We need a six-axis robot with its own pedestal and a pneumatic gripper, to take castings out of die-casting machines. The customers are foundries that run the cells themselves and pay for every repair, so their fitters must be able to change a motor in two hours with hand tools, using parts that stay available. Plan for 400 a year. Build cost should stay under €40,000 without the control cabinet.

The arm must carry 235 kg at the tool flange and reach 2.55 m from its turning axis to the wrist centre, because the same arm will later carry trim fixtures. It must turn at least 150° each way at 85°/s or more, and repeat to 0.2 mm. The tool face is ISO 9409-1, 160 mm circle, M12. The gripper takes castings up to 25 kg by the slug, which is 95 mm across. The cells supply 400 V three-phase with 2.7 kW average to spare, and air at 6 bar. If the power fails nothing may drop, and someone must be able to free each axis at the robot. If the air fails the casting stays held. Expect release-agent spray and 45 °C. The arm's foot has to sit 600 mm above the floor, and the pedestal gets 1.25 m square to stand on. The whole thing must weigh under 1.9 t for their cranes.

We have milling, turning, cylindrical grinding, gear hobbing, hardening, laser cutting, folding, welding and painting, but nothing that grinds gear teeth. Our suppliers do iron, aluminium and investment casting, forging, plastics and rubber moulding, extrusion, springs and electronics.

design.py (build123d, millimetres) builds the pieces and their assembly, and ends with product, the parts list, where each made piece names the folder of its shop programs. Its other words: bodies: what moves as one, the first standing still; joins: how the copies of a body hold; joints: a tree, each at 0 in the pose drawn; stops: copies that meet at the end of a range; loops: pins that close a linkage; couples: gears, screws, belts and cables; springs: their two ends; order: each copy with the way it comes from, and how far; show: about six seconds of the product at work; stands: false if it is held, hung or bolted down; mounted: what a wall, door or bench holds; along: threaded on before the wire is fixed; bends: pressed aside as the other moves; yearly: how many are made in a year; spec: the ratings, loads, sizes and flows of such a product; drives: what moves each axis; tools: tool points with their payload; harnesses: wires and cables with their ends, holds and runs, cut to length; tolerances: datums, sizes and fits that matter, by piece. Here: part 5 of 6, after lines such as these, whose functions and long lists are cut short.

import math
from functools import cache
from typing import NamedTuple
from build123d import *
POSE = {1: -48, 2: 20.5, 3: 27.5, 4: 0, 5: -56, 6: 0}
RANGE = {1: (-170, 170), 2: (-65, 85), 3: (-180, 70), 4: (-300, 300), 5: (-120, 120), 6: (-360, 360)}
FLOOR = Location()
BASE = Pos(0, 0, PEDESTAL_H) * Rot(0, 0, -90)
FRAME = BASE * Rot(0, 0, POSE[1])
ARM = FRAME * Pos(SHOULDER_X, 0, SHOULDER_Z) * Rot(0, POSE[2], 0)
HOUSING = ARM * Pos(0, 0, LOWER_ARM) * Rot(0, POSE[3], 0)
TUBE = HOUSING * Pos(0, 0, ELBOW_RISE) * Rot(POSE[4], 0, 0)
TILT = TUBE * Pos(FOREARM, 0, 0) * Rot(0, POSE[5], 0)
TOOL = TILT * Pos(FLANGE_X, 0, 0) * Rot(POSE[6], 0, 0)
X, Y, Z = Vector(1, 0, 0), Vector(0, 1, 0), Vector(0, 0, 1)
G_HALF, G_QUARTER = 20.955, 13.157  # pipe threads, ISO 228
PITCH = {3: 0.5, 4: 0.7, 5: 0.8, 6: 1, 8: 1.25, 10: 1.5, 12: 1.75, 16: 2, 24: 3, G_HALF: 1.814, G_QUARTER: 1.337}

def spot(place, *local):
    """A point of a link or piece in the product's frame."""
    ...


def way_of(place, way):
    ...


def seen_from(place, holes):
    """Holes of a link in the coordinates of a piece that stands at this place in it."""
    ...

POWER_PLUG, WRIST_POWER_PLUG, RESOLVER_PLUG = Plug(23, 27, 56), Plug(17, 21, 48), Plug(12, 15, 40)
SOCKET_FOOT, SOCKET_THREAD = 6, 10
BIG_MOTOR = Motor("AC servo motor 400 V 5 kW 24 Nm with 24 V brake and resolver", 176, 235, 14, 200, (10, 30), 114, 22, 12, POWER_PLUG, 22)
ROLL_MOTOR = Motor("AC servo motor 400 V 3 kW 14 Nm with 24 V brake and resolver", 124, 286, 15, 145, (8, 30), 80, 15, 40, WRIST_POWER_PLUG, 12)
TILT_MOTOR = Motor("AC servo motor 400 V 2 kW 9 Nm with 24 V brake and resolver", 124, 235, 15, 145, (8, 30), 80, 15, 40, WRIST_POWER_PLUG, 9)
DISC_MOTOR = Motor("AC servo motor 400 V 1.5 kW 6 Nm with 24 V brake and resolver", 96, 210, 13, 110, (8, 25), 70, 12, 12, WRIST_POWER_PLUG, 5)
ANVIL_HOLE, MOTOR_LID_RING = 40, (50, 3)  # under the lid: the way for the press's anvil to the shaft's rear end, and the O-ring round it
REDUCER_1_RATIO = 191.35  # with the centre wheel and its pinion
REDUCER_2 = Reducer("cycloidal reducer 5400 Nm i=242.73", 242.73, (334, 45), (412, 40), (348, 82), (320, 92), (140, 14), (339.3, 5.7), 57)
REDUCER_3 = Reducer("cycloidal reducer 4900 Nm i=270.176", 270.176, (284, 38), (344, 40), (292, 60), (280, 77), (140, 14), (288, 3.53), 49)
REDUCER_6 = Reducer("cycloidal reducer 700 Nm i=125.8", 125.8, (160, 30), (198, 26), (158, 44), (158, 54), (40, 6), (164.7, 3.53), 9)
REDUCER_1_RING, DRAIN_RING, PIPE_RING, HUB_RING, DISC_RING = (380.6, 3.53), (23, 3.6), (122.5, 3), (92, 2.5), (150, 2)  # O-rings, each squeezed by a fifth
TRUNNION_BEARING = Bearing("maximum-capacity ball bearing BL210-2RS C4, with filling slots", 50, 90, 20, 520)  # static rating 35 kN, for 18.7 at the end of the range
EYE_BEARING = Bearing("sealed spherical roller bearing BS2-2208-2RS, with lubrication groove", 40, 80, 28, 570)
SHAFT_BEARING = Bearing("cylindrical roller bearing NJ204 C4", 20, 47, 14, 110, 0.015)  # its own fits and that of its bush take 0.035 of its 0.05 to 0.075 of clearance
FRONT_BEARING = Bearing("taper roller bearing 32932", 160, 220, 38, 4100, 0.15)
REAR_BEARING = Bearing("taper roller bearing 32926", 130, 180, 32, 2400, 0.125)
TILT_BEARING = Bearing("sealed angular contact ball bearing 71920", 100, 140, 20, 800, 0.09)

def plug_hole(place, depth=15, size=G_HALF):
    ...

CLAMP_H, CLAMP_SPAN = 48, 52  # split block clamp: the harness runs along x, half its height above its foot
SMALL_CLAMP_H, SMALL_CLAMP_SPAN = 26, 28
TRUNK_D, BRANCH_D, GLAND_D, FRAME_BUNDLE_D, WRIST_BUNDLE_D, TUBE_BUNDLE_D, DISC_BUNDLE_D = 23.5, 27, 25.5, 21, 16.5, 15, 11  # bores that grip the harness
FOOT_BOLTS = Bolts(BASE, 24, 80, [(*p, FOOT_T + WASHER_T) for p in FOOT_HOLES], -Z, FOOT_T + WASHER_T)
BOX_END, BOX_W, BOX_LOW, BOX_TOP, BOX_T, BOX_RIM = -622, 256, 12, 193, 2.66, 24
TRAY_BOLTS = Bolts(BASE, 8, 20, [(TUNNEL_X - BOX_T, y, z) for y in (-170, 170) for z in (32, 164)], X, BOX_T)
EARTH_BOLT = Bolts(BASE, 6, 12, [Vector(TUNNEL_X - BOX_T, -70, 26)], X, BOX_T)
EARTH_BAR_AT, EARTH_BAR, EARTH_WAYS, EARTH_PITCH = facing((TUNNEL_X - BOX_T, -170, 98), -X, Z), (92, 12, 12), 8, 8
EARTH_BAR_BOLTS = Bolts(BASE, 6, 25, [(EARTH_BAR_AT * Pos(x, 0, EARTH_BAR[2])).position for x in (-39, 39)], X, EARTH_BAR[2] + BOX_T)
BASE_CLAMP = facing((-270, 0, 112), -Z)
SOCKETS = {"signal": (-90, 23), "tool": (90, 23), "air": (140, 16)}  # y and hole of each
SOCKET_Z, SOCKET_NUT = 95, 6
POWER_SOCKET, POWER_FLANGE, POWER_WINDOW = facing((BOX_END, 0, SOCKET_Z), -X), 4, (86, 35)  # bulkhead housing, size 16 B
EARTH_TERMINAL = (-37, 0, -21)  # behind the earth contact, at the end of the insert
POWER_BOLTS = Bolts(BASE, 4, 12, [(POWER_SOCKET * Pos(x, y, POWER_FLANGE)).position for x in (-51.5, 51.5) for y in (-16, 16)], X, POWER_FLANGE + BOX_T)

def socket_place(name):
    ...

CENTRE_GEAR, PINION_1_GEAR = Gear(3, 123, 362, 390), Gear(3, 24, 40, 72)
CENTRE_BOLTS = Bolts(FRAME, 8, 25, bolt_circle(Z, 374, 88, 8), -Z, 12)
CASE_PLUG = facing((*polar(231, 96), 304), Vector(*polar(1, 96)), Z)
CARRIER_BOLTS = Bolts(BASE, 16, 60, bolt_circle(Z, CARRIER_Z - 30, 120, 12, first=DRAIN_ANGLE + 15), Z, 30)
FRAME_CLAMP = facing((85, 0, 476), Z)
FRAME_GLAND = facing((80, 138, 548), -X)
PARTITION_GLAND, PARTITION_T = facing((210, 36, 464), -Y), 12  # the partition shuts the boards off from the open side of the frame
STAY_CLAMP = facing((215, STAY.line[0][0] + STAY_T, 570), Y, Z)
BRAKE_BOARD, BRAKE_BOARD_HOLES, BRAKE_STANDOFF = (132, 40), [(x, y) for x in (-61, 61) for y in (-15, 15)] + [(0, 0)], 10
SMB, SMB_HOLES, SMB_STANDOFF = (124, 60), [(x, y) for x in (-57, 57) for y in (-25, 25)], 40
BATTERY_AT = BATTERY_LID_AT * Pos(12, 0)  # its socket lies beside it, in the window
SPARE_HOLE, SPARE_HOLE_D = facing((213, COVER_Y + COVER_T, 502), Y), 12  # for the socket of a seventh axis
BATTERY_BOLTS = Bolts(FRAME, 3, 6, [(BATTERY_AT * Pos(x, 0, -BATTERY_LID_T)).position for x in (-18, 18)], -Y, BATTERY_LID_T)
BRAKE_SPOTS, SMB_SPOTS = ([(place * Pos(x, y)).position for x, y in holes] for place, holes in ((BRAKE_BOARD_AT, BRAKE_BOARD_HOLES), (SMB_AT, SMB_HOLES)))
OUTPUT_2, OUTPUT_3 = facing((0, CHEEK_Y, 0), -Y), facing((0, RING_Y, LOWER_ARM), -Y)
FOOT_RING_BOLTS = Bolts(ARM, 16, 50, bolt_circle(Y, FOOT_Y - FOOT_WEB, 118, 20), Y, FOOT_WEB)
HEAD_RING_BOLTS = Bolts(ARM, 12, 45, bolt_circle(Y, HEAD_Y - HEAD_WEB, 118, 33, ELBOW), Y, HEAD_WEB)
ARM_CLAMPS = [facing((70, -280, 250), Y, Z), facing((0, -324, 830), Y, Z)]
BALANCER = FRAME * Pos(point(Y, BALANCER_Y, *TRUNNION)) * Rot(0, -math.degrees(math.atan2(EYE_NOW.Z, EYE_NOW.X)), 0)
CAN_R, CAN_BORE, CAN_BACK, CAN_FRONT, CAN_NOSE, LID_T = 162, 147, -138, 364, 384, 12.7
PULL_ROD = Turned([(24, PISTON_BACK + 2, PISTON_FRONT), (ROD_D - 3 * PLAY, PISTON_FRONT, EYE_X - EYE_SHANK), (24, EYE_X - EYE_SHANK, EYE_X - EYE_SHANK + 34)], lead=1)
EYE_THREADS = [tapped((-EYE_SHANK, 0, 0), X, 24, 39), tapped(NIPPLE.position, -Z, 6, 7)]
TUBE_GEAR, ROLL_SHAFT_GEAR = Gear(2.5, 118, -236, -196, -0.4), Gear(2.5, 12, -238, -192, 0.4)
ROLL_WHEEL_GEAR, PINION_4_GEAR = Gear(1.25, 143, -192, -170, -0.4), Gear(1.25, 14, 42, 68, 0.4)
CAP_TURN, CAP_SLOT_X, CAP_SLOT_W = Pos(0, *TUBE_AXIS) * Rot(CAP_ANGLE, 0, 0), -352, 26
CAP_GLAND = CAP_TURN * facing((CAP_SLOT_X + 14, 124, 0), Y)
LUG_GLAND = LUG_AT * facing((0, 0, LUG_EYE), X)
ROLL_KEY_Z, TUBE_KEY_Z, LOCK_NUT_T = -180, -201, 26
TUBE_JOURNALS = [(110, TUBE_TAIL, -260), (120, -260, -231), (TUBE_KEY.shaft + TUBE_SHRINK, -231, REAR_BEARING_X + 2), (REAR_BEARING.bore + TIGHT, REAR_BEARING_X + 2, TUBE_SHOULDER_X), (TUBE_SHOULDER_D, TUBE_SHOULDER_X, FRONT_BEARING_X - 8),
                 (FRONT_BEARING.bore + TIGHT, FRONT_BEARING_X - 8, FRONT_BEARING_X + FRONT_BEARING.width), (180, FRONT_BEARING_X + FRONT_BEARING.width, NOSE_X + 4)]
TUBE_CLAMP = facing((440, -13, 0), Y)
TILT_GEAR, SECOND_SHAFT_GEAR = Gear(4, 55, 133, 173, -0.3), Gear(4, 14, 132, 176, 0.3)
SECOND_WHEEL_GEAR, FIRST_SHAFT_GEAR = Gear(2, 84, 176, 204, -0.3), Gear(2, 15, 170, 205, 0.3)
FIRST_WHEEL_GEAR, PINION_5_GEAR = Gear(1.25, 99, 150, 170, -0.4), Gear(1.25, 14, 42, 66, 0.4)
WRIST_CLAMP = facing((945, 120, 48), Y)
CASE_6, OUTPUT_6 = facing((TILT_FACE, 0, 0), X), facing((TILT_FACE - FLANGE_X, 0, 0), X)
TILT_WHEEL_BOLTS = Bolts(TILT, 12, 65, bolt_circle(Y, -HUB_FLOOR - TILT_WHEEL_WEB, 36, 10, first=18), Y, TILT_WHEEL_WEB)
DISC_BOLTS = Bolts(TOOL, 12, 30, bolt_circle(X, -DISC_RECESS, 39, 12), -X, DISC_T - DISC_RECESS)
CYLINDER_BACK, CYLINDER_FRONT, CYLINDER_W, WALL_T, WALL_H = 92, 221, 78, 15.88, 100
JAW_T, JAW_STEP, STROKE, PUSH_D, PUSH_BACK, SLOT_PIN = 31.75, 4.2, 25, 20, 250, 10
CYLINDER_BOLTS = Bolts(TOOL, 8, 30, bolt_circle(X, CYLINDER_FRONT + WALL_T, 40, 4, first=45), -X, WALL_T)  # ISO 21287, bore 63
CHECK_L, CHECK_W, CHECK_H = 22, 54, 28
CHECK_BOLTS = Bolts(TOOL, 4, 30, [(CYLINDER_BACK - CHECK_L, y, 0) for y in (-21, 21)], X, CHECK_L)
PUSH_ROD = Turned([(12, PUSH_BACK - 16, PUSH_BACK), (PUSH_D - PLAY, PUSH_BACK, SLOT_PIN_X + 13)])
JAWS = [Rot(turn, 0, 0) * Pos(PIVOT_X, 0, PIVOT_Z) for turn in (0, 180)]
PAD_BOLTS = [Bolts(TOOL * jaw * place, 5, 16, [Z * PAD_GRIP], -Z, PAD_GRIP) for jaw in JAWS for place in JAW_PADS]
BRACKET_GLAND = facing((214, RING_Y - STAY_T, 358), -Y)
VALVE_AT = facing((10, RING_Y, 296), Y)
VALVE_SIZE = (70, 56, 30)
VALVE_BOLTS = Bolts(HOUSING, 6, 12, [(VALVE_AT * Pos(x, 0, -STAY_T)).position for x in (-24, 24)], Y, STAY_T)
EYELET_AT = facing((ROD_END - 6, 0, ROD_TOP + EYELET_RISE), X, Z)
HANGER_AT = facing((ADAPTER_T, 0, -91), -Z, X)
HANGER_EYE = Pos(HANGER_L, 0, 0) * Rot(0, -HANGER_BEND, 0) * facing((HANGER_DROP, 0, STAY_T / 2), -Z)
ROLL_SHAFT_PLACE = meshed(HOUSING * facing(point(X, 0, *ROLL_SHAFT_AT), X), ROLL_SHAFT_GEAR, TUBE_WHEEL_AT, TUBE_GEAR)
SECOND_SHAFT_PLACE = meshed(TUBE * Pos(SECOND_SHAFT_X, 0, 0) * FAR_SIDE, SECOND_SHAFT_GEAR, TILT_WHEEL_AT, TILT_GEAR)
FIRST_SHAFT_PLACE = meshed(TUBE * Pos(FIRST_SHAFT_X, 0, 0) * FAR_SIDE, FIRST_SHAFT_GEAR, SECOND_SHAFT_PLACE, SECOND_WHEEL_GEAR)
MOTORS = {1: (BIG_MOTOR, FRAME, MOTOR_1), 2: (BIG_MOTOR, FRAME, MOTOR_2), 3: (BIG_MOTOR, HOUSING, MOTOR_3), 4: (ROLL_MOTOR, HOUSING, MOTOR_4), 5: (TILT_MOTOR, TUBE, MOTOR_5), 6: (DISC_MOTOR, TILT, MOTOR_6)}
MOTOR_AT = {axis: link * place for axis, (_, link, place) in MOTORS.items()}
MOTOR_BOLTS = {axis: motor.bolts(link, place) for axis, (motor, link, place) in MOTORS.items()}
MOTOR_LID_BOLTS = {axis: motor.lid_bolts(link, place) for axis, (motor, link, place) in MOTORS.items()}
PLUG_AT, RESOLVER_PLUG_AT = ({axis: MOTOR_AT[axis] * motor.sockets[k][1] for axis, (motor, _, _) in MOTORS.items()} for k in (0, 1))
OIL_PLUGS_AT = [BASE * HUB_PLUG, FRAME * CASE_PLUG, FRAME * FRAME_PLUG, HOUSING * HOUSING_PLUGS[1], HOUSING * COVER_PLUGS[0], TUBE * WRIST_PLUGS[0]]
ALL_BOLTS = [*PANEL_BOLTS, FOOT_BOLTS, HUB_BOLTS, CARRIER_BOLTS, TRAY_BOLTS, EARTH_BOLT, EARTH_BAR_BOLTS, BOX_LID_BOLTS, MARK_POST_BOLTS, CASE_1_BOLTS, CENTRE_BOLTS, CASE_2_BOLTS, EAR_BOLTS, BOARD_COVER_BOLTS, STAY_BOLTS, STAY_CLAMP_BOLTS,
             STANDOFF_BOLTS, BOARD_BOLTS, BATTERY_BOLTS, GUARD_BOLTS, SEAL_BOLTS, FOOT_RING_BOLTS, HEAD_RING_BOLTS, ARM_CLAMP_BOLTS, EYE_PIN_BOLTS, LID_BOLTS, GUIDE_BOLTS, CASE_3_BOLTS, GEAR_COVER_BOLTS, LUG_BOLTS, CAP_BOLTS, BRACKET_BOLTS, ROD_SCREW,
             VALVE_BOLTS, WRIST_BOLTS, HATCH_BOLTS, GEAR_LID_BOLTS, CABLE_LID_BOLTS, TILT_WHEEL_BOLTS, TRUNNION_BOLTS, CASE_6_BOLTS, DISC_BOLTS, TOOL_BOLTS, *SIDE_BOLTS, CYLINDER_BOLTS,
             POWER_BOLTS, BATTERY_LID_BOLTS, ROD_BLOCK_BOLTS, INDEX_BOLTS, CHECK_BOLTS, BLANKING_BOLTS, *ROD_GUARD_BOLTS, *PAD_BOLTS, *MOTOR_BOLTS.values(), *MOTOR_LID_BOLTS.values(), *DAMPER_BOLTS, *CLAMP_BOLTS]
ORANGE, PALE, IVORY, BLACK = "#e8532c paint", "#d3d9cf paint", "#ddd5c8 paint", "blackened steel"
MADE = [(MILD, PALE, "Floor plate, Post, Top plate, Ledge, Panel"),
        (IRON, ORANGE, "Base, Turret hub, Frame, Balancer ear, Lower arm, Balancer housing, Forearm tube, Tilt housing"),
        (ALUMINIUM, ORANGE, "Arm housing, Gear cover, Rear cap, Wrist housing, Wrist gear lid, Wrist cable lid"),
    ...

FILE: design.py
MOTOR_PIECES = {1: ("Main motor", 1), 2: ("Main motor", 2), 3: ("Main motor", 3), 4: ("Roll motor", 1), 5: ("Tilt motor", 1), 6: ("Disc motor", 1)}
MOTOR_RINGS = {1: "Main motor ring-1", 2: "Main motor ring-2", 3: "Main motor ring-3", 4: "Wrist motor ring-1", 5: "Wrist motor ring-2", 6: "Disc motor ring-1"}
MOTOR_PLUGS = {axis: [f"Motor plug-{axis}" if axis < 4 else f"Wrist motor plug-{axis - 3}", f"Resolver plug-{axis}"] for axis in MOTORS}
KEYS = {"Roll": "Shaft key-1", "First": "Shaft key-2", "Second": "Second key-1"}
PINIONS = {1: "Pinion 1-1", 2: "Reducer 2 input-1", 3: "Reducer 3 input-1", 4: "Pinion 4-1", 5: "Pinion 5-1", 6: "Reducer 6 input-1"}
BEARINGS = {"Trunnion": TRUNNION_BEARING, "Eye": EYE_BEARING, "Front": FRONT_BEARING, "Rear": REAR_BEARING, "Shaft": SHAFT_BEARING, "Tilt": TILT_BEARING}
# N m at the joint, rated and peak: the reducer's rating, or what the motor gives through it (85%; spur gears 93%) if that is less.
# At full reach, with 235 kg at the flange on top of the gripper, the balancer takes 6900 of the 11200 on axis 2;
# the most that it leaves to the drive is 5050, at 35 degrees: 3% over rated, and 37% of peak.
# Axis 3, held level, then bears 4600, with its motor at 20 of 24 N m.
TORQUE = {1: (3100, 7750), 2: (4900, 13500), 3: (4900, 12250), 4: (1300, 2900), 5: (1300, 2900), 6: (640, 1500)}


def copies(name, *numbers):
    return [f"{name}-{k}" for k in numbers]


def first(names):
    return [f"{name}-1" for name in names.split(", ")]


def screws(bolts):
    before = sum(len(b.heads) for b in ALL_BOLTS[:[b is bolts for b in ALL_BOLTS].index(True)] if (b.size, b.length) == (bolts.size, bolts.length))
    return copies(f"Screw M{bolts.size}x{bolts.length}", *range(before + 1, before + len(bolts.heads) + 1))


def screws_of(link):
    return [name for bolts in ALL_BOLTS if bolts.link is link and bolts is not CENTRE_BOLTS for name in screws(bolts)]


def stator(axis):
    name, k = MOTOR_PIECES[axis]
    return [f"{name} {part}-{k}" for part in ("stator", "brake", "resolver")] + copies(f"{name} bearing", 2 * k - 1, 2 * k)


def rotor(axis):
    return "{} rotor-{}".format(*MOTOR_PIECES[axis])


def motor_lid(axis):
    return "{} lid-{}".format(*MOTOR_PIECES[axis])


def motor_lids(*axes):
    return [name for axis in axes for name in (motor_lid(axis), f"Motor lid ring-{axis}")]


def reducer_case(axis):
    return [f"Reducer {axis} case-1", *copies(f"Reducer {axis} bearing", 1, 2)]


def rings(name, k=1):
    return [f"{name} bearing inner-{k}", f"{name} bearing outer-{k}"]


def bought(name, finish, grams, material="steel", threads=()):
    return {"bought": name, "finish": finish, "material": material, "grams": round(grams), **({"threads": list(threads)} if threads else {})}


def female(holes):
    return [{"male": False, "d": h.tap, "pitch": PITCH[h.tap], "from": list(h.at), "to": list(h.at + h.way * h.thread)} for h in holes]


def thread(male, d, pitch, start, end, at=(0, 0)):
    return {"male": male, "d": d, "pitch": pitch, "from": [*at, start], "to": [*at, end]}


pieces = {name: {"folder": name.lower().replace(" ", "_"), "material": material, "finish": finish} for material, finish, names in MADE for name in names.split(", ")}
pieces["Pull rod"]["threads"] = [thread(True, 24, 3, start, end) for _, start, end in PULL_ROD.outside[::2]]
pieces["Rod eye"]["threads"] = female(EYE_THREADS)
pieces["Push rod"]["threads"] = [thread(True, 12, PITCH[12], *PUSH_ROD.outside[0][1:])]
pieces["Forearm tube"]["threads"] = [{"male": True, "d": 120, "pitch": 2, "from": [TUBE_JOURNALS[1][1], 0, 0], "to": [TUBE_JOURNALS[1][2], 0, 0]}]
for _name, _motor in (("Main motor", BIG_MOTOR), ("Roll motor", ROLL_MOTOR), ("Tilt motor", TILT_MOTOR), ("Disc motor", DISC_MOTOR)):
    for _part, _share, _finish in (("stator", 605, ORANGE), ("lid", 25, ORANGE), ("rotor", 260, "steel"), ("brake", 90, BLACK), ("resolver", 6, "copper"), ("bearing", 7, "steel")):
        pieces[f"{_name} {_part}"] = bought(_motor.name, _finish, _motor.kg * _share, "aluminium" if _part == "lid" else "steel")
    pieces[f"{_name} stator"]["threads"] = [{"male": True, "d": plug.thread, "pitch": 1, "from": spot(place, 0, 0, SOCKET_THREAD), "to": spot(place)} for plug, place in _motor.sockets]
    pieces[f"{_name} stator"]["threads"] += female(_motor.lid_bolts(FLOOR, FLOOR).threads())
for _axis, _name, _kg, _holes in ((1, f"hollow cycloidal reducer 3100 Nm i={REDUCER_1_RATIO * PINION_1_GEAR.teeth / CENTRE_GEAR.teeth:.2f}", 88, CARRIER_BOLTS.threads()),
                                  (2, REDUCER_2.name, REDUCER_2.kg, seen_from(OUTPUT_2, FOOT_RING_BOLTS.threads())), (3, REDUCER_3.name, REDUCER_3.kg, seen_from(OUTPUT_3, HEAD_RING_BOLTS.threads())),
                                  (6, REDUCER_6.name, REDUCER_6.kg, seen_from(OUTPUT_6, DISC_BOLTS.threads()))):
    pieces[f"Reducer {_axis} case"] = bought(_name, ORANGE, _kg * 400, threads=female([plug_hole(CASE_PLUG)] * (_axis == 1)))
    pieces[f"Reducer {_axis} carrier"] = bought(_name, BLACK if _axis == 6 else ORANGE, _kg * 490, threads=female(_holes))
    pieces[f"Reducer {_axis} bearing"] = bought(_name, "steel", _kg * 35)
    pieces[f"Reducer {_axis} input"] = bought(_name, "steel", _kg * (90 if _axis == 1 else 20), threads=female(CENTRE_BOLTS.threads() * (_axis == 1)))
pieces |= {f"{name} bearing {ring}": bought(b.name, "steel", b.grams / 2) for name, b in BEARINGS.items() for ring in ("inner", "outer")}
pieces |= {f"{name} ring": {"bought": "ORING {}x{}".format(*size)} for name, size in (("Reducer 1", REDUCER_1_RING), ("Reducer 2", REDUCER_2.o_ring), ("Reducer 3", REDUCER_3.o_ring), ("Reducer 6", REDUCER_6.o_ring),
                                                                                      ("Drain", DRAIN_RING), ("Pipe", PIPE_RING), ("Hub", HUB_RING), ("Disc", DISC_RING), ("Main motor", BIG_MOTOR.ring), ("Wrist motor", ROLL_MOTOR.ring), ("Disc motor", DISC_MOTOR.ring), ("Motor lid", MOTOR_LID_RING))}
pieces |= {f"{name} seal": bought(f"radial shaft seal {size}", "black rubber", grams, "rubber NBR") for name, size, grams in (("Pipe", "120x150x12", 110), ("Front", "180x220x15", 260), ("Rear", "110x140x12", 100), ("Tilt", "100x125x8", 60))}
pieces |= {f"Screw M{b.size}x{b.length}": {"bought": f"ISO4762 M{b.size}x{b.length}", "finish": BLACK} for b in ALL_BOLTS}
for _size in ("M16x60", "M16x50", "M12x80", "M12x60", "M12x50", "M12x45", "M10x30", "M8x40", "M8x30", "M8x12", "M6x45", "M6x25", "M6x20", "M6x16", "M5x20", "M3x6"):  # painted with the robot
    pieces[f"Screw {_size}"]["finish"] = ORANGE
pieces["Screw M4x6"]["finish"] = pieces["Screw M6x12"]["finish"] = "zinc steel"
pieces |= {
    "Screw M24x80": bought("socket cap screw ISO 4762 M24 x 80, class 8.8", BLACK, 440, threads=[thread(True, 24, 3, 0, -FOOT_BOLTS.length)]),
    "Screw M12x65": bought("socket cap screw ISO 4762 M12 x 65, class 12.9", BLACK, 71, threads=[thread(True, 12, PITCH[12], 0, -TILT_WHEEL_BOLTS.length)]),
    "Washer M24": {"bought": "ISO7089 M24"}, "Set screw": {"bought": "ISO4026 M10x16"}, "Piston nut": {"bought": "ISO7040 M24"},
    "Jack hole screw": {"bought": "ISO4026 M16x12", "finish": ORANGE}, "Power socket nut": {"bought": "ISO4032 M4"},
    "Dowel 20": {"bought": "ISO2338 20x40"}, "Dowel 12": {"bought": "ISO2338 12x30"}, "Dowel 10": {"bought": "ISO2338 10x30"}, "Dowel 8": {"bought": "ISO2338 8x20"}, "Dowel 6": {"bought": "ISO2338 6x20"}, "Cross pin": {"bought": "ISO2338 3x10"},
    "Slot pin": bought("hardened dowel pin ISO 8734 10 x 70", "steel", 43), "Tilt shim": bought("shim ring DIN 988 100 x 120 x 0.5", "steel", 14),
    "Tube key": bought("parallel key DIN 6885-3 A 32 x 11 x 56", "steel", 135), "Second key": bought("parallel key DIN 6885 A 12 x 8 x 25", "steel", 17), "Shaft key": bought("parallel key DIN 6885 A 8 x 7 x 18", "steel", 7),
    "Lock nut": bought("bearing lock nut KMFE 24 with locking screw", "steel", 1250, threads=[thread(False, 120, 2, 0, LOCK_NUT_T)]),
    **{name: bought(f"hexagon spacer M3 x {length}", "brass", length / 6, "brass", [thread(False, 3, 0.5, 0, length)]) for name, length in (("Standoff", BRAKE_STANDOFF), ("Long standoff", SMB_STANDOFF))},
    **{name: bought(f"{kind} G1/2 with seal", finish, 55, threads=[thread(True, G_HALF, PITCH[G_HALF], 0, -12)]) for name, kind, finish in (("Oil plug", "magnetic oil plug", BLACK), ("Fill plug", "oil plug", ORANGE))},
    "Small oil plug": bought("magnetic oil plug G1/4 with seal", ORANGE, 25, threads=[thread(True, G_QUARTER, PITCH[G_QUARTER], 0, -12)]),
    "Grease nipple": bought("grease nipple DIN 71412 A M6", "zinc steel", 4, threads=[thread(True, 6, 1, 0, -5.5)]),
    "Rod wiper": bought("rod wiper 40 x 60 x 7", "black rubber", 25, "rubber NBR"),
    "Damper": bought("rubber damper on a steel sole 48 x 52 x 22", "black rubber", 110),
    "Buffer": bought("buffer ring 35 x 54 x 32", ORANGE, 50, "rubber NBR"),
    "Power socket": bought("heavy-duty socket size 16 B, 32 poles and earth, 500 V 16 A, in its bulkhead housing", "zinc steel", 260, "aluminium"), "Signal socket": bought("panel socket M23, 12 poles", "zinc steel", 70, "zinc"),
    "Earth bar": bought(f"brass earth bar, {EARTH_WAYS} screw terminals for 6 mm2", "brass", 90, "brass"),
    "Air inlet": bought("bulkhead push-in coupling for 6 mm hose", "brass", 35, "brass"),
    **{name: bought(kind, "black plastic", grams, "zinc", [thread(False, plug.thread, 1, 0, SOCKET_THREAD)]) for name, plug, kind, grams in (
        ("Motor plug", POWER_PLUG, "servo power plug M23, 3 + earth + 4 poles, 630 V 28 A", 110), ("Wrist motor plug", WRIST_POWER_PLUG, "servo power plug M17, 3 + earth + 4 poles, 630 V 14 A", 55),
        ("Resolver plug", RESOLVER_PLUG, "screened plug M12, 8 poles", 22))},
    "Battery": bought("lithium battery pack 7.2 V 4.8 Ah with protection, in its holder", "black plastic", 110, "ABS", female(seen_from(BATTERY_AT, BATTERY_BOLTS.threads()))),
    "Air cylinder": bought("tandem air cylinder, bore 63, stroke 25, 6 bar, with two position switches", "#9fa6b2 paint", 1300, "aluminium", female(CYLINDER_BOLTS.threads() + CHECK_BOLTS.threads())),
    "Check valve": bought("twin pilot-operated check valve, flanged, with push-in fittings and hand release", "black plastic", 80, "aluminium"),
    "Cylinder rod": bought("tandem air cylinder, bore 63, stroke 25, 6 bar, with two position switches", "chrome", 480, threads=[thread(False, 12, 1.75, PUSH_BACK, PUSH_BACK - 19)]),
    "Valve": bought("5/2 solenoid valve 24 V 2 W with spring return, silencers and switch terminals", "black plastic", 260, "aluminium", female(seen_from(VALVE_AT, VALVE_BOLTS.threads()))),  # without power the jaws stay shut
    "Trunk clamp": bought(f"split cable clamp, bore {TRUNK_D}", "black plastic", 60, "PP"),
    "Arm clamp": bought(f"split cable clamp with nuts, bore {BRANCH_D}", "black plastic", 80, "PP", [thread(False, 6, 1, 0, CLAMP_H, (0, s * CLAMP_SPAN / 2)) for s in (-1, 1)]),
    **{name: bought(f"split cable clamp, bore {d}", "black plastic", 25, "PP") for name, d in (("Tube clamp", TUBE_BUNDLE_D), ("Wrist clamp", DISC_BUNDLE_D))},
    **{name: bought(f"split strain-relief bush, bore {d}", "black rubber", grams, "rubber NBR") for name, d, grams in (("Frame gland", FRAME_BUNDLE_D, 28), ("Small gland", WRIST_BUNDLE_D, 8), ("Large gland", GLAND_D, 20))},
    "Cover plug": bought(f"blind grommet for a {SPARE_HOLE_D} mm hole", "black rubber", 2, "rubber NBR"),
    "Arm plug": bought("oblong blind grommet 46 x 64", "black rubber", 40, "rubber NBR"),
    "Tube plug": bought("oblong blind grommet 100 x 40", "black rubber", 55, "rubber NBR"),
    "Slot grommet": bought(f"split slide-in grommet for a {CAP_SLOT_W} mm slot, bore {WRIST_BUNDLE_D}", "black rubber", 50, "rubber NBR"),
    "Sleeve tie": bought("cable tie 4.8", "black plastic", 1, "nylon"),
    "Hose sleeve": bought("rubber protector sleeve for 20 mm conduit", "#dcbc90 plastic", 50, "rubber NR"),
}
for _name, _d, _pitch in (("Signal socket", SOCKETS["signal"][1], 1), ("Air inlet", SOCKETS["air"][1], 1.5)):
    pieces[_name]["threads"] = [thread(True, _d, _pitch, 0, -16)]
    pieces[f"{_name} nut"] = bought(f"panel nut M{_d} x {_pitch}", "brass", _d / 2, "brass", [thread(False, _d, _pitch, -BOX_T - SOCKET_NUT, -BOX_T)])

STANDOFFS = [f"{name}-{k + 1}" for name, spots in (("Standoff", BRAKE_SPOTS), ("Long standoff", SMB_SPOTS)) for k in range(len(spots))]
bodies = {
    "base": first("Floor plate, Base"),
    "frame": [*first("Frame, Stop pin, Set screw, Balancer ear, Harness stay, Board gasket, Board cover, Cover plug, Button seal, Button guard, Brake board, Measurement board, Battery, Battery gasket, Battery lid, Pipe seal, Reducer 1 ring, Reducer 2 ring, Arm clamp, Frame gland"),
              *reducer_case(1), *reducer_case(2), *stator(1), *stator(2), *motor_lids(1, 2), *copies("Main motor ring", 1, 2), *MOTOR_PLUGS[1], *MOTOR_PLUGS[2], *STANDOFFS, "Large gland-2",
              *copies("Trunnion bearing outer", 1, 2), *copies("Dowel 20", 1, 2), *copies("Oil plug", 2, 3), *copies("Fill plug", 1, 2), "Trunk clamp-2", *screws_of(FRAME)],
    "lower arm": [*first("Lower arm, Arm plug, Reducer 2 carrier, Reducer 3 carrier, Eye pin, Eye bearing inner, Eye spacer"), *copies("Buffer", 1, 2, 3, 4), *copies("Arm clamp", 2, 3), "Damper-2", *screws_of(ARM)],
    "arm housing": [*first("Arm housing, Gear gasket, Gear cover, Rear cap, Cable lug, Reducer 3 ring, Front bearing outer, Rear bearing outer, Front seal, Rear seal, Hose bracket, Bracket rib, Bracket lip, Valve, Rod block, Guide rod, Eyelet, Coil ring, Hose sleeve"),
                    *reducer_case(3), *stator(3), *stator(4), *motor_lids(3, 4), MOTOR_RINGS[3], MOTOR_RINGS[4], *MOTOR_PLUGS[3], *MOTOR_PLUGS[4], *copies("Shaft bearing outer", 1, 2), *copies("Bearing bush", 1, 2), *copies("Dowel 10", 1, 2), *copies("Oil plug", 4, 5),
                    *copies("Fill plug", 3, 4), *first("Large gland, Small gland, Slot grommet"), *copies("Sleeve tie", 1, 2), *screws_of(HOUSING)],
    "forearm": [*first("Forearm tube, Tube wheel, Tube key, Tube spacer, Lock nut, Tube guide, Tube plug, Front bearing inner, Rear bearing inner, Hatch gasket, Hatch cover, Wrist housing, Gear lid gasket, Wrist gear lid, Cable lid gasket, Wrist cable lid"),
                *stator(5), *motor_lids(5), MOTOR_RINGS[5], *MOTOR_PLUGS[5], *copies("Shaft bearing outer", 3, 4, 5, 6), *copies("Bearing bush", 3, 4, 5, 6), *copies("Tilt bearing outer", 1, 2), *copies("Tilt seal", 1, 2), *copies("Dowel 10", 3, 4), "Dowel 8-1",
                "Tube clamp-1", "Wrist clamp-1", "Oil plug-6", "Fill plug-5", *copies("Damper", 3, 4, 5), "Cross pin-2", *screws_of(TUBE)],
    "wrist": [*first("Tilt housing, Tilt wheel, Tilt trunnion, Tilt shim, Hub ring, Reducer 6 ring, Motor collar, Index plate"), *copies("Small oil plug", 1, 2),
              *reducer_case(6), *stator(6), *motor_lids(6), MOTOR_RINGS[6], *MOTOR_PLUGS[6], *copies("Tilt bearing inner", 1, 2), *screws_of(TILT)],
    "hand": [*first("Tool disc, Reducer 6 carrier, Disc ring, Adapter, Cylinder wall, Air cylinder, Check valve, Hose hanger"), *copies("Guide block", 1, 2), *copies("Side plate", 1, 2), *copies("Gusset", 1, 2, 3, 4), *copies("Jaw pin", 1, 2),
             *copies("Jaw spacer", 1, 2, 3, 4), *copies("Rod guard", 1, 2), "Hose sleeve-2", *copies("Sleeve tie", 3, 4), "Dowel 12-1", *copies("Dowel 6", 1, 2, 3, 4), *screws_of(TOOL)],
    "push rod": first("Cylinder rod, Push rod, Slot pin"),
    "upper jaw": ["Jaw-1", *copies("Jaw pad", 1, 2), *screws(PAD_BOLTS[0]), *screws(PAD_BOLTS[1])], "lower jaw": ["Jaw-2", *copies("Jaw pad", 3, 4), *screws(PAD_BOLTS[2]), *screws(PAD_BOLTS[3])],
    "balancer": [*first("Balancer housing, Balancer lid, Rod guide, Rod wiper, Outer spring, Middle spring, Inner spring"), *copies("Jack hole screw", 1, 2),
                 *copies("Guide bush", 1, 2), *copies("Trunnion bearing inner", 1, 2), *screws_of(BALANCER)],  # the springs' far ends go with the rod
    "pull rod": first("Pull rod, Piston, Piston nut, Rod eye, Grease nipple, Eye bearing outer"),
    "centre wheel": [*first("Centre wheel, Reducer 1 input"), *screws(CENTRE_BOLTS)],
    **{f"{name.lower()} shaft": [*first(f"{name} shaft, {name} wheel"), KEYS[name], *copies("Shaft bearing inner", 2 * k - 1, 2 * k)] for k, name in enumerate(KEYS, 1)},
    **{f"rotor {axis}": [rotor(axis), PINIONS[axis]] for axis in MOTORS},
}


def joined(how, host, *guests):
    return [[guest, host, how] for guest in guests]


joins = [
    # MAG fillet welds on the pedestal, TIG on the connector box, the gripper's body and the guide rod
    *joined("weld", "Connector tray-1", "Connector flange-1", "Connector hood-1"), *joined("weld", "Connector flange-1", "Connector hood-1"),
    *joined("weld", "Floor plate-1", *copies("Post", 1, 2, 3, 4)), *joined("weld", "Top plate-1", *copies("Post", 1, 2, 3, 4), "Ledge-1"),
    *joined("weld", "Adapter-1", *copies("Side plate", 1, 2), "Hose hanger-1"), *joined("weld", "Side plate-1", "Cylinder wall-1", *copies("Gusset", 1, 2)),
    *joined("weld", "Side plate-2", "Cylinder wall-1", *copies("Gusset", 3, 4)), *joined("weld", "Eyelet-1", "Guide rod-1", "Coil ring-1"), *joined("weld", "Hose bracket-1", "Bracket rib-1", "Bracket lip-1"),
    *joined("press", "Top plate-1", *copies("Dowel 20", 3, 4)), *joined("press", "Base-1", *copies("Dowel 12", 2, 3)),
    *joined("press", "Cable pipe-1", "Turret hub-1", "Pipe guide-1", "Cross pin-1"), *joined("press", "Tilt housing-1", "Motor collar-1"), *joined("press", "Disc motor stator-1", "Motor collar-1"),
    ["Rod eye-1", "Pull rod-1", "glue"], ["Push rod-1", "Cylinder rod-1", "glue"],  # locking fluid in the threads
    *joined("press", "Frame-1", "Pipe seal-1", "Trunnion bearing outer-1", "Frame gland-1", "Large gland-2", *copies("Dowel 20", 1, 2)), *joined("press", "Balancer ear-1", "Trunnion bearing outer-2"),
    *joined("press", "Lower arm-1", "Arm plug-1", "Eye pin-1", *copies("Buffer", 1, 2, 3, 4)), *joined("press", "Eye pin-1", "Eye bearing inner-1"), *joined("press", "Rod eye-1", "Eye bearing outer-1"),
    *joined("glue", "Balancer housing-1", *copies("Trunnion bearing inner", 1, 2)),  # no wheel reaches the trunnions past the flange: retaining compound for a press fit
    *joined("press", "Rod guide-1", *copies("Guide bush", 1, 2), "Rod wiper-1"),
    *joined("press", "Arm housing-1", *first("Front bearing outer, Rear bearing outer, Front seal, Bearing bush"), *copies("Dowel 10", 1, 2)), *joined("press", "Gear cover-1", "Rear seal-1", "Bearing bush-2"),
    *joined("press", "Board cover-1", "Cover plug-1"), *joined("press", "Cable lug-1", "Small gland-1"), *joined("press", "Rear cap-1", "Slot grommet-1"), *joined("press", "Hose bracket-1", "Large gland-1"),
    *joined("press", "Forearm tube-1", *first("Front bearing inner, Rear bearing inner, Tube wheel, Tube guide, Tube plug, Dowel 8"), "Cross pin-2"),
    *joined("press", "Wrist housing-1", *copies("Bearing bush", 3, 4), *copies("Tilt bearing outer", 1, 2), *copies("Tilt seal", 1, 2), *copies("Dowel 10", 3, 4)),
    *[[f"Shaft bearing outer-{k}", f"Bearing bush-{n}", "press"] for n, k in enumerate((1, 2, 3, 5, 4, 6), 1)],
    *joined("press", "Wrist gear lid-1", *copies("Bearing bush", 5, 6)), *joined("press", "Tilt wheel-1", "Tilt bearing inner-1"), *joined("press", "Tilt trunnion-1", "Tilt bearing inner-2"),
    *[join for k, name in enumerate(KEYS, 1) for join in joined("press", f"{name} shaft-1", f"{name} wheel-1", *copies("Shaft bearing inner", 2 * k - 1, 2 * k))],
    *[[PINIONS[axis], rotor(axis), "press"] for axis in MOTORS],  # with the shaft backed, so that the motor's bearings take none of the force
    *joined("press", "Tool disc-1", "Dowel 12-1"), *joined("press", "Push rod-1", "Slot pin-1"), *joined("press", "Eyelet-1", "Hose sleeve-1"), *joined("press", "Hose hanger-1", "Hose sleeve-2"),
    *[join for host, guest in (("Side plate", "Dowel 6"), ("Hose sleeve", "Sleeve tie")) for k in (1, 2) for join in joined("press", f"{host}-{k}", *copies(guest, 2 * k - 1, 2 * k))],
]


def joint(name, on, moves, place, axis=Z, kind="hinge", **more):
    return {"name": name, "type": kind, "on": on, "moves": moves, "at": spot(place), "axis": way_of(place, axis), **more}


LINKS = ["base", "frame", "lower arm", "arm housing", "forearm", "wrist", "hand"]
AXES = {1: (FRAME * Pos(0, 0, 285), Z), 2: (ARM * Pos(0, 40, 0), Y), 3: (HOUSING * Pos(0, -160, 0), Y), 4: (TUBE, X), 5: (TILT, Y), 6: (TOOL * Pos(-70, 0, 0), X)}
joints = [
    *[joint(f"axis {k}", LINKS[k - 1], LINKS[k], *AXES[k], range=[end - POSE[k] for end in RANGE[k]]) for k in AXES],
    joint("grip", "hand", "push rod", TOOL * Pos(CYLINDER_FRONT - 12, 0, 0), X, "slide", range=[-STROKE, 0]),
    *[joint(name, "hand", name, TOOL * place, Y) for name, place in zip(("upper jaw", "lower jaw"), JAWS)],
    joint("balancer", "frame", "balancer", BALANCER, Y), joint("pull rod", "balancer", "pull rod", BALANCER * Pos(CAN_FRONT, 0, 0), X, "slide"),
    joint("centre wheel", "frame", "centre wheel", FRAME * Pos(0, 0, 300)), joint("roll shaft", "arm housing", "roll shaft", ROLL_SHAFT_PLACE * Pos(0, 0, -200)),
    *[joint(name, "forearm", name, place * Pos(0, 0, 160), -Z) for name, place in (("first shaft", FIRST_SHAFT_PLACE), ("second shaft", SECOND_SHAFT_PLACE))],
    *[joint(f"rotor {k}", on, f"rotor {k}", MOTOR_AT[k] * Pos(0, 0, -80), Z if k == 6 else -Z) for k, on in zip(MOTORS, ("frame", "frame", "arm housing", "arm housing", "forearm", "wrist"))],
]


def spur(follows, drive, pinion_copy, wheel_copy, pinion_gear, wheel_gear):
    return {"follows": follows, "drive": drive, "ratio": -wheel_gear.teeth / pinion_gear.teeth, "between": [pinion_copy, wheel_copy]}


def cycloid(follows, axis, ratio):
    return {"follows": follows, "drive": f"axis {axis}", "ratio": ratio, "between": first(f"Reducer {axis} input, Reducer {axis} carrier"), "unit": True}

couples = [
    cycloid("centre wheel", 1, REDUCER_1_RATIO * PINION_1_GEAR.teeth / CENTRE_GEAR.teeth), spur("rotor 1", "centre wheel", "Pinion 1-1", "Centre wheel-1", PINION_1_GEAR, CENTRE_GEAR),
    cycloid("rotor 2", 2, REDUCER_2.ratio), cycloid("rotor 3", 3, -REDUCER_3.ratio), cycloid("rotor 6", 6, REDUCER_6.ratio),
    spur("roll shaft", "axis 4", "Roll shaft-1", "Tube wheel-1", ROLL_SHAFT_GEAR, TUBE_GEAR), spur("rotor 4", "roll shaft", "Pinion 4-1", "Roll wheel-1", PINION_4_GEAR, ROLL_WHEEL_GEAR),
    spur("second shaft", "axis 5", "Second shaft-1", "Tilt wheel-1", SECOND_SHAFT_GEAR, TILT_GEAR), spur("first shaft", "second shaft", "First shaft-1", "Second wheel-1", FIRST_SHAFT_GEAR, SECOND_WHEEL_GEAR),
    spur("rotor 5", "first shaft", "Pinion 5-1", "First wheel-1", PINION_5_GEAR, FIRST_WHEEL_GEAR),
]


# ================================================================ wiring
# All supplies, fuses and drivers stand in the controller's cabinet, whose stop circuit cuts the drives and drops the brakes; the harness ends at the base's sockets.
#   400 V, three phases an axis, from its servo amplifier: power socket to motors 1 to 3 (10 A, 2.5 mm2), 4 (6 A, 1 mm2), 5 (4 A, 0.75 mm2) and 6 (3 A, 0.5 mm2)
#   24 V, 3 A, for the brakes: power socket to the brake board (RELEASE from the brake contactor, +24V_PB for the buttons), and one cable from there to each brake
#   thermistors: in series through the same cables and board, back to the controller's temperature input (PTC0, PTC6)
#   24 V, 0.3 A, and RS-485: signal socket to the measurement board, which has one screened cable to each resolver and a 7.2 V battery for the turn counters
#   24 V, 0.2 A, and air at 6 bar: tool socket and air inlet to the gripper's valve; two hoses and the switches' cable go on from there in the dress hose
#   earth: the power socket's earth contact, which makes first and breaks last, to the earth bar (4 mm2); from there to the base's stud, and to each motor for the link that carries it.
#          The lower arm holds only sheathed cables
# No motor cable is twisted in its jacket. Through axes 1 and 4 the cores run loose, in a braid that carries on their screens: they bear 940 degrees a metre or more.
# If the whole twist falls on the stretch along the axis, it is 400 at axis 1, where the bus cable bears 455, and 350 at axis 4, where the brake and resolver cables bear 400.
MOTOR_AMPS = {1: 10, 2: 10, 3: 10, 4: 6, 5: 4, 6: 3}
MOTOR_CORES = {1: 2.5, 2: 2.5, 3: 2.5, 4: 1, 5: 0.75, 6: 0.5}
BRAKE_AMPS = {1: 0.6, 2: 0.6, 3: 0.6, 4: 0.4, 5: 0.4, 6: 0.3}
BRAKE_FEED = ["+24V_PB", "GND", "RELEASE", "PTC0", "PTC6"]
BUS = ["+24V", "GND", "BUS_A", "BUS_B"]
TOOL_LINES = ["+24V_TOOL", "OPEN", "0V_TOOL", "SHUT", "GRIP"]
SIGNAL_COLOURS, POWER_COLOURS = ["brown", "white", "green", "yellow", "grey", "pink"], ["black", "brown", "grey", "green-yellow"]


def brake_nets(axis):
    return [f"BRAKE{axis}", "GND", f"PTC{axis - 1}", f"PTC{axis}"]


def resolver_nets(axis):
    return [f"SIN{axis}", "VMID", f"COS{axis}", "VMID", "EXC_A" if axis < 4 else "EXC_B", "GND"]


def cable(size, kind, start, end, nets, amps, colours=SIGNAL_COLOURS):
    """A cable between two ends (name, first pin) whose cores take the pins in turn."""
    return {"kind": f"{len(nets)}x{size} {kind}", "from": start[0], "to": end[0],
            "cores": [[net, str(start[1] + k), str(end[1] + k), colour, 0.01 if net.startswith(("PTC", "PE")) else amps] for k, (net, colour) in enumerate(zip(nets, colours))]}


def loose(size, start, end, nets, amps, colours=SIGNAL_COLOURS):
    """The cores of a cable where it has no jacket."""
    return [[net, f"{start[0]}.{a}", f"{end[0]}.{b}", f"{size} mm2 {colour} flex 600 V", load] for net, a, b, colour, load in cable(size, "", start, end, nets, amps, colours)["cores"]]


def power_cores(axis, which=slice(4)):
    return [f"U{axis}", f"V{axis}", f"W{axis}", "PE"][which], MOTOR_AMPS[axis], POWER_COLOURS[which]


def motor_wires(axis):
    size, pin = MOTOR_CORES[axis], 4 * axis - 3
    return [*loose(size, ("power", 3 * axis - 2), ("frame jackets", pin), *power_cores(axis, slice(3))), *loose(size, ("motor earths", axis), ("frame jackets", pin + 3), *power_cores(axis, slice(3, 4))),
            *loose(size, ("cap jackets", pin), (f"motor {axis}", 1), *power_cores(axis)) * (axis > 4)]


def motor_cables(axis):
    motor, half, slot, pin = f"motor {axis}" if axis < 6 else "jackets", "1-3" if axis < 4 else "4-6", (axis - 1) % 3, 4 * axis - 3
    return [cable(MOTOR_CORES[axis], "screened robot cable", ("frame jackets", pin), ("cap jackets", pin) if axis > 4 else (motor, 1), *power_cores(axis)),
            cable(0.25, "robot cable", (f"brakes {half}", 4 * slot + 1), (motor, 5), brake_nets(axis), BRAKE_AMPS[axis]),
            cable(0.14, "screened robot cable", (f"resolvers {half}", 6 * slot + 1), (f"resolver {axis}", 1), resolver_nets(axis), 0.04)]


def hose(start, end):
    return {"kind": "PU hose", "d": 6, "from": start, "to": end}


def wire_end(on, by, place, at, out, **more):
    return {"on": on, "by": by, "at": spot(place, *at), "out": way_of(place, out), **more}


def hold(by, place, at, along):
    return {**({"by": by} if by else {}), "at": spot(place, *at), "along": way_of(place, along)}


def lead(place, *points):
    return [spot(place, *p) for p in points]


def sleeved(*via):
    return {"via": list(via), "cover": "dark grey sleeve"}


def braided(*via):
    return {"via": list(via), "cover": "braid"}


def earth_ways(*ways):
    """Ferrules in these terminals of the earth bar, counted from its top."""
    spots = [(EARTH_PITCH * ((EARTH_WAYS + 1) / 2 - way), 0, EARTH_BAR[2]) for way in ways]
    middle = (Vector(spots[0]) + Vector(spots[-1])) / 2
    return wire_end("Earth bar-1", "ferrule", BASE * EARTH_BAR_AT, middle, Z, pins=dict(zip(map(str, ways), lead(BASE * EARTH_BAR_AT, *spots))))


VALVE_FACE = HOUSING * VALVE_AT * Pos(VALVE_SIZE[0] / 2, 0, 0)
CHECK_PORTS = TOOL * Pos(CYLINDER_BACK - CHECK_L + 6, 0, -CHECK_H / 2)
AXIS_5_LOOP, JACKET_END = [(1030, 148, 50), (1110, 158, 45), (1140, 160, 22)], 25  # behind the wrist's clamp the brake's cores of motor 6 go on loose too, and take the twist of axis 5
HOSE_COIL = [(746, 8, 484), (748, 60, 404), (734, 150, 306), (688, 200, 201), (587, 170, 155), (509, 110, 226), (501, 40, 346), (553, -25, 467), (644, -54, 487), (704, -49, 492)]  # from the upper sleeve once round and through the ring
HOSE_SWAG = [(827, 20, 471), (882, 110, 402), (955, 200, 292), (1044, 235, 171), (1158, 215, 72), (1222, 150, 90), (1318, 65, 125), (1376, 20, 163), (1401, 0, 258), (1408, 0, 328)]  # past the wrist to the lower sleeve
HOSE_FREE = 2481
harnesses = [
    # It is made whole, with its plugs, and laid from the base upward. Clamps and bushes are in halves, closed over it and then fixed; each is drawn whole
    {"name": "Robot", "after": "Resolver plug-6",
     "ends": {**{name: wire_end("Connector tray-1", by, BASE * socket_place(name), (0, 0, -16), -Z, drawn=copy, **more) for name, copy, by, more in (
                  ("signal", "Signal socket-1", "M23 12", {"keyed": "insert at 0"}),
                  ("tool", "Signal socket-2", "M23 12", {"keyed": "insert at 20 degrees"}), ("air", "Air inlet-1", "fitting", {}))},
              "power": wire_end("Connector tray-1", "heavy-duty 32", BASE * POWER_SOCKET, (0, 0, -16), -Z, drawn="Power socket-1", amps=16),
              **{f"motor {axis}": wire_end(stator(axis)[0], f"M{motor.plug.thread} 8", PLUG_AT[axis], (0, 0, motor.plug.length), Z, drawn=MOTOR_PLUGS[axis][0], keyed="coded insert") for axis, (motor, _, _) in MOTORS.items()},
              **{f"resolver {axis}": wire_end(stator(axis)[0], "M12 8", RESOLVER_PLUG_AT[axis], (0, 0, RESOLVER_PLUG.length), Z, drawn=MOTOR_PLUGS[axis][1], keyed="tied to its power plug") for axis in MOTORS},
              **{name: {"board": "Brake board-1", "ref": f"J{k}", "keyed": "coded housing"} for k, name in enumerate(("brake feed", "brakes 1-3", "brakes 4-6"), 1)},
              **{name: {"board": "Measurement board-1", "ref": f"J{k}", "keyed": "coded housing"} for k, name in enumerate(("bus", "resolvers 1-3", "resolvers 4-6"), 1)},
              "jackets": {**hold("strip", TUBE * WRIST_CLAMP, (JACKET_END, 0, SMALL_CLAMP_H / 2), X), "body": "forearm"},
              "frame jackets": {**hold("strip", FRAME * FRAME_CLAMP, (JACKET_END, 0, CLAMP_H / 2), X), "body": "frame"},
              "cap jackets": {**hold("strip", HOUSING * CAP_GLAND, (0, 0, -JACKET_END), -Z), "body": "arm housing"},
              "motor earths": earth_ways(*MOTORS),
              "valve": wire_end("Valve-1", "M8 5", VALVE_FACE, (0, 4, 21), X), "valve air": wire_end("Valve-1", "fitting", VALVE_FACE, (0, 4, 8), X)},
     "holds": {"sockets": hold(None, BASE, (-400, 0, 90), X), "base": hold("Trunk clamp-1", BASE * BASE_CLAMP, (0, 0, CLAMP_H / 2), X),
               "frame": hold("Trunk clamp-2", FRAME * FRAME_CLAMP, (0, 0, CLAMP_H / 2), X), "fork": hold(None, FRAME * PARTITION_GLAND, (0, 0, 46), Z), "partition": hold("Large gland-2", FRAME * PARTITION_GLAND, (0, 0, 0), Z),
               "cheek": hold("Frame gland-1", FRAME * FRAME_GLAND, (0, 0, 0), Z), "stay": hold("Arm clamp-1", FRAME * STAY_CLAMP, (0, 0, CLAMP_H / 2), X),
               "foot": hold("Arm clamp-2", ARM * ARM_CLAMPS[0], (0, 0, CLAMP_H / 2), X), "head": hold("Arm clamp-3", ARM * ARM_CLAMPS[1], (0, 0, CLAMP_H / 2), X),
               "bracket": hold("Large gland-1", HOUSING * BRACKET_GLAND, (0, 0, 0), Z), "elbow": hold(None, HOUSING, (205, 290, 165), Z),
               "lug": hold("Small gland-1", HOUSING * LUG_GLAND, (0, 0, 0), Z), "cap": hold("Slot grommet-1", HOUSING * CAP_GLAND, (0, 0, 0), Z),
               "tube": hold("Tube clamp-1", TUBE * TUBE_CLAMP, (0, 0, SMALL_CLAMP_H / 2), X), "wrist": hold("Wrist clamp-1", TUBE * WRIST_CLAMP, (0, 0, SMALL_CLAMP_H / 2), X),
               **{f"split {axis}": hold(None, MOTORS[axis][1], at, Vector(along).normalized()) for axis, at, along in (
                  (1, (12, 205, 548), (0.1, 1, 0)), (2, (215, 425, 520), (1, 0.3, -0.2)), (3, (240, 250, 20), (0, -1, -1)))}},
     "runs": [braided("power", 215, "sockets"), ["signal", 240, "sockets"], braided("tool", 240, "sockets"), ["air", 270, "sockets"], braided("sockets", 280, *lead(BASE, (-500, -60, 125), (-530, -130, 120)), "motor earths"),
              braided("sockets", 131, "base", 770, *lead(BASE, (-150, 0, 62), (-50, 0, 60), (0, 0, 130), (0, 0, 240)), *lead(FRAME, (-10, 0, 390), (5, 0, 475)), "frame", JACKET_END, "frame jackets"),
              ["frame jackets", 110, *lead(FRAME, (150, -5, 500)), "fork", 46, "partition"],
              *[["partition", length, end] for end, length in (("brake feed", 245), ("brakes 1-3", 235), ("brakes 4-6", 270), ("bus", 210), ("resolvers 1-3", 190), ("resolvers 4-6", 200))],
              sleeved("partition", 235, *lead(FRAME, (190, 115, 500), (140, 136, 542)), "cheek"),
              sleeved("cheek", 110, *lead(FRAME, (30, 155, 548)), "split 1"), *[["split 1", 310, *lead(FRAME, (55, 285, z - 90), (80, 320, z - 45), (45, 295, z)), end] for end, z in (("motor 1", 635), ("resolver 1", 605))],
              sleeved("cheek", 440, *lead(FRAME, (22, 180, 548), (50, 290, 570), (140, 400, 550)), "split 2"), ["split 2", 170, "motor 2"], ["split 2", 180, "resolver 2"],
              sleeved("fork", 410, *lead(FRAME, (212, -150, 462), (215, -260, 465), (215, -322, 505)), "stay", 555, *lead(FRAME, (260, -330, 760)), *lead(ARM, (45, -262, 130)), "foot",
                      595, *lead(ARM, (45, -275, 540)), "head", 840, *lead(ARM, (0, -325, 960)), *lead(HOUSING, (40, -390, 60), (150, -350, 270), (205, -240, 350)), "bracket",
                      535, *lead(HOUSING, (205, 90, 350), (190, 225, 285)), "elbow"),
              ["elbow", 290, *lead(HOUSING, (215, 290, 50), (185, 272, -5), (140, 250, 0)), "motor 4"], ["elbow", 330, *lead(HOUSING, (215, 295, 40), (170, 275, -18), (108, 250, 0)), "resolver 4"],
              sleeved("elbow", 165, *lead(HOUSING, (232, 280, 80)), "split 3"), ["split 3", 123, "motor 3"], ["split 3", 150, "resolver 3"],
              sleeved("elbow", 610, *lead(HOUSING, (160, 305, 70), (46, 295, 4), (-41, 270, -35), (-150, 175, -15)), "lug",
                      250, *lead(HOUSING, (-330, 150, -5), (-372, 120, 10), (-350, 85, 52)), "cap", JACKET_END, "cap jackets"),
              braided("cap jackets", 995, *lead(HOUSING, (-342, 20, 160), (-300, 0, 200)), *lead(TUBE, (100, 0, 0)), "tube"),
              braided("tube", 330, *lead(TUBE, (590, 20, 0), (670, 70, 0)), "motor 5"), ["tube", 310, *lead(TUBE, (600, 10, -8), (680, 50, -4)), "resolver 5"],
              braided("tube", 565, *lead(TUBE, (640, 10, 25), (750, 45, 62), (830, 95, 73), (900, 128, 62)), "wrist"),
              braided("wrist", JACKET_END, "jackets", 270, *lead(TUBE, *AXIS_5_LOOP), "motor 6"), ["wrist", 296, *lead(TUBE, *AXIS_5_LOOP), "resolver 6"],
              ["bracket", 215, *lead(HOUSING, (195, -75, 345), (140, -85, 315)), "valve"], ["bracket", 230, *lead(HOUSING, (195, -90, 340), (140, -108, 305)), "valve air"]],
     "wires": [*[w for axis in MOTORS for w in motor_wires(axis)], *loose(0.5, ("power", 25), ("frame jackets", 25), BRAKE_FEED, 3), *loose(0.25, ("tool", 1), ("frame jackets", 30), TOOL_LINES, 0.2),
               *loose(0.25, ("jackets", 5), ("motor 6", 5), brake_nets(6), BRAKE_AMPS[6])],
     "cables": [*[c for axis in MOTORS for c in motor_cables(axis)], cable(0.5, "robot cable", ("frame jackets", 25), ("brake feed", 1), BRAKE_FEED, 3), cable(0.14, "screened robot cable", ("signal", 1), ("bus", 1), BUS, 0.3),
                cable(0.25, "robot cable", ("frame jackets", 30), ("valve", 1), TOOL_LINES, 0.2), hose("air", "valve air")]},
    {"name": "Earth", "after": screws(EARTH_BAR_BOLTS)[0],
     "ends": {"earth contact": wire_end("Power socket-1", "ferrule", BASE * POWER_SOCKET, EARTH_TERMINAL, -Z), "bar": earth_ways(7, 8),
              "stud": wire_end(screws(EARTH_BOLT)[0], "ring M6", BASE, EARTH_BOLT.heads[0], -Y, row=way_of(BASE, -X))},
     "runs": [["earth contact", 195, *lead(BASE, (-555, -95, 62)), "bar"], ["bar", 150, *lead(BASE, (-520, -160, 48), (-490, -125, 28)), "stud"]],
     "wires": [["PE", "earth contact.1", "bar.7", "4 mm2 green-yellow"], ["PE", "bar.8", "stud.1", "4 mm2 green-yellow"]]},
    {"name": "Battery", "after": "Battery gasket-1",
     "ends": {"pack": wire_end("Battery-1", "lead", FRAME * BATTERY_AT, (-28, -8, 24), -X), "board": {"board": "Measurement board-1", "ref": "J4"}},
     "runs": [["pack", 130, *lead(FRAME * BATTERY_AT, (-70, -12, 24), (-90, 2, 20), (-65, 10, 14)), "board"]],
     "wires": [["VBAT", "pack.1", "board.1", "AWG24 red", 0.05], ["GND", "pack.2", "board.2", "AWG24 black", 0.05]]},
    {"name": "Dress hose",
     "ends": {"open": wire_end("Valve-1", "fitting", VALVE_FACE, (0, -9, 8), X), "shut": wire_end("Valve-1", "fitting", VALVE_FACE, (0, -9, 22), X), "switches": wire_end("Valve-1", "M8 4", VALVE_FACE, (0, -21, 15), X),
              "back port": wire_end("Check valve-1", "fitting", CHECK_PORTS, (0, 10, 0), -Z), "front port": wire_end("Check valve-1", "fitting", CHECK_PORTS, (0, -10, 0), -Z),
              "cylinder": wire_end("Air cylinder-1", "lead", TOOL, (200, 15, -38), -Z)},
     "holds": {"start": hold(None, HOUSING, (140, -108, 355), Vector(0.3, 0.15, 1).normalized()), "tie": {**hold(None, HOUSING, (274, 10, 456), Vector(1, 0.12, 0.12).normalized()), "tie": "Guide rod-1"},
               "rod": hold("Hose sleeve-1", HOUSING * EYELET_AT, (0, 0, 0), Z), "hand": hold("Hose sleeve-2", TOOL * HANGER_AT * HANGER_EYE, (0, 0, 0), Z), "finish": hold(None, TOOL, (262, 0, -90), X)},
     "runs": [["open", 122, "start"], ["shut", 122, "start"], ["switches", 86, "start"],
              {"via": ["start", 232, *lead(HOUSING, (155, -80, 410), (195, -30, 440)), "tie", 404, *lead(HOUSING, (423, 22, 479)), "rod",
                       HOSE_FREE, *lead(HOUSING, *HOSE_COIL, *HOSE_SWAG), "hand", 155, "finish"], "cover": "conduit 15"},
              *[["finish", 330, *lead(TOOL, (300, 22 * s, -85), (255, 32 * s, -72), (110, 20 * s, -62)), port] for port, s in (("back port", 1), ("front port", -1))], ["finish", 170, *lead(TOOL, (300, 8, -70), (255, 15, -62)), "cylinder"]],
     "cables": [hose("open", "back port"), hose("shut", "front port"), cable(0.25, "robot cable", ("switches", 1), ("cylinder", 1), TOOL_LINES[:4], 0.05)]},
]


# ================================================================ order of assembly
def put(names, link=None, way=Z, travel=60):
    step = {"put": names if isinstance(names, list) else [names]}
    return step if link is None else {**step, "from": way_of(link, way), "travel": travel}


def led(names, link, *moves):
    """A step of several straight moves, from the piece's place outward."""
    return {**put(names), "path": [way_of(link, move) for move in moves]}


def fasten(bolts, travel=0):
    return put(screws(bolts), bolts.link, -bolts.way, travel or bolts.length + 2)


def fasten_round(bolts, lift):
    """A ring of screws round a neck: each comes in from the side."""
    return [led(name, bolts.link, bolts.way * -lift, (head - bolts.way * head.dot(bolts.way)).normalized() * 300) for name, head in zip(screws(bolts), bolts.heads)]


def group(name, *steps):
    return {"group": name, "steps": list(steps)}


def fit_motor(axis, travel):
    """The pinion is pressed in while the lid is off and the shaft's rear end stands on the anvil. The flange's screws are driven along the motor's cut corners with a long hex bit."""
    place = MOTOR_AT[axis]
    return [group(f"motor {axis}", put([*stator(axis), rotor(axis)]), put(PINIONS[axis], place, Z, 40),
                  put(f"Motor lid ring-{axis}", place, -Z, 20), put(motor_lid(axis), place, -Z, 20), fasten(MOTOR_LID_BOLTS[axis]), put(MOTOR_RINGS[axis], place, Z, 220)),
            put(f"@motor {axis}", place, -Z, travel), fasten(MOTOR_BOLTS[axis], MOTORS[axis][0].length + 40)]


def fit_reducer(axis, place, bolts):
    return [group(f"reducer {axis}", put([*reducer_case(axis), f"Reducer {axis} carrier-1"]), put(f"Reducer {axis} ring-1", place, -Z)), put(f"@reducer {axis}", place, Z, 300), fasten(bolts)]


def padded_jaw(k):
    return group(f"jaw {k}", put(f"Jaw-{k}"), *[step for n in (2 * k - 1, 2 * k) for step in (put(f"Jaw pad-{n}", PAD_BOLTS[n - 1].link, Z, 20), fasten(PAD_BOLTS[n - 1]))])


def gear_shaft(name, place, side, ends):
    """Its roller bearings come apart: the inner rings are pressed on here, with the shaft's other end on the anvil, and later slide into the rollers."""
    return group(f"{name} shaft", put(f"{name} shaft-1"), put(KEYS[name], place, X, 20), put(f"{name} wheel-1", place, side), *[put(f"Shaft bearing inner-{k}", place, end, 20) for k, end in ends.items()])


order = [
    # pedestal and base
    put("Floor plate-1"), put(copies("Post", 1, 2, 3, 4), FLOOR), put("Top plate-1", FLOOR), put("Ledge-1", FLOOR, -X),
    put(copies("Dowel 20", 3, 4), BASE), put("Base-1", BASE), put(copies("Dowel 12", 2, 3), BASE), put(copies("Washer M24", *range(1, 9)), BASE, Z, 160), fasten(FOOT_BOLTS),
    group("tray", put("Connector tray-1"), put("Connector flange-1", BASE, X), put("Connector hood-1", BASE, Z, 190), put(["Power socket-1", "Air inlet-1", *copies("Signal socket", 1, 2)], BASE, -X, 30),
          fasten(POWER_BOLTS), led([*copies("Power socket nut", 1, 2, 3, 4), "Air inlet nut-1", *copies("Signal socket nut", 1, 2)], BASE, X * 50, Z * 250)), put("@tray", BASE, -X),
    *[led(names, BASE, X * -50, Z * 300) for names in (screws(TRAY_BOLTS), screws(EARTH_BOLT), "Earth bar-1", screws(EARTH_BAR_BOLTS))],
    # frame with reducer 1
    group("reducer 1", put([*reducer_case(1), *first("Reducer 1 carrier, Reducer 1 input")]), put("Reducer 1 ring-1", FRAME), put("Drain ring-1", FRAME, -Z), put("Centre wheel-1", FRAME), fasten(CENTRE_BOLTS), put("Oil plug-2", OIL_PLUGS_AT[1], Z, 20)),
    group("hub", put("Turret hub-1"), put("Cable pipe-1", BASE), put("Pipe ring-1", BASE, Z, 200), put("Oil plug-1", OIL_PLUGS_AT[0], Z, 20)),
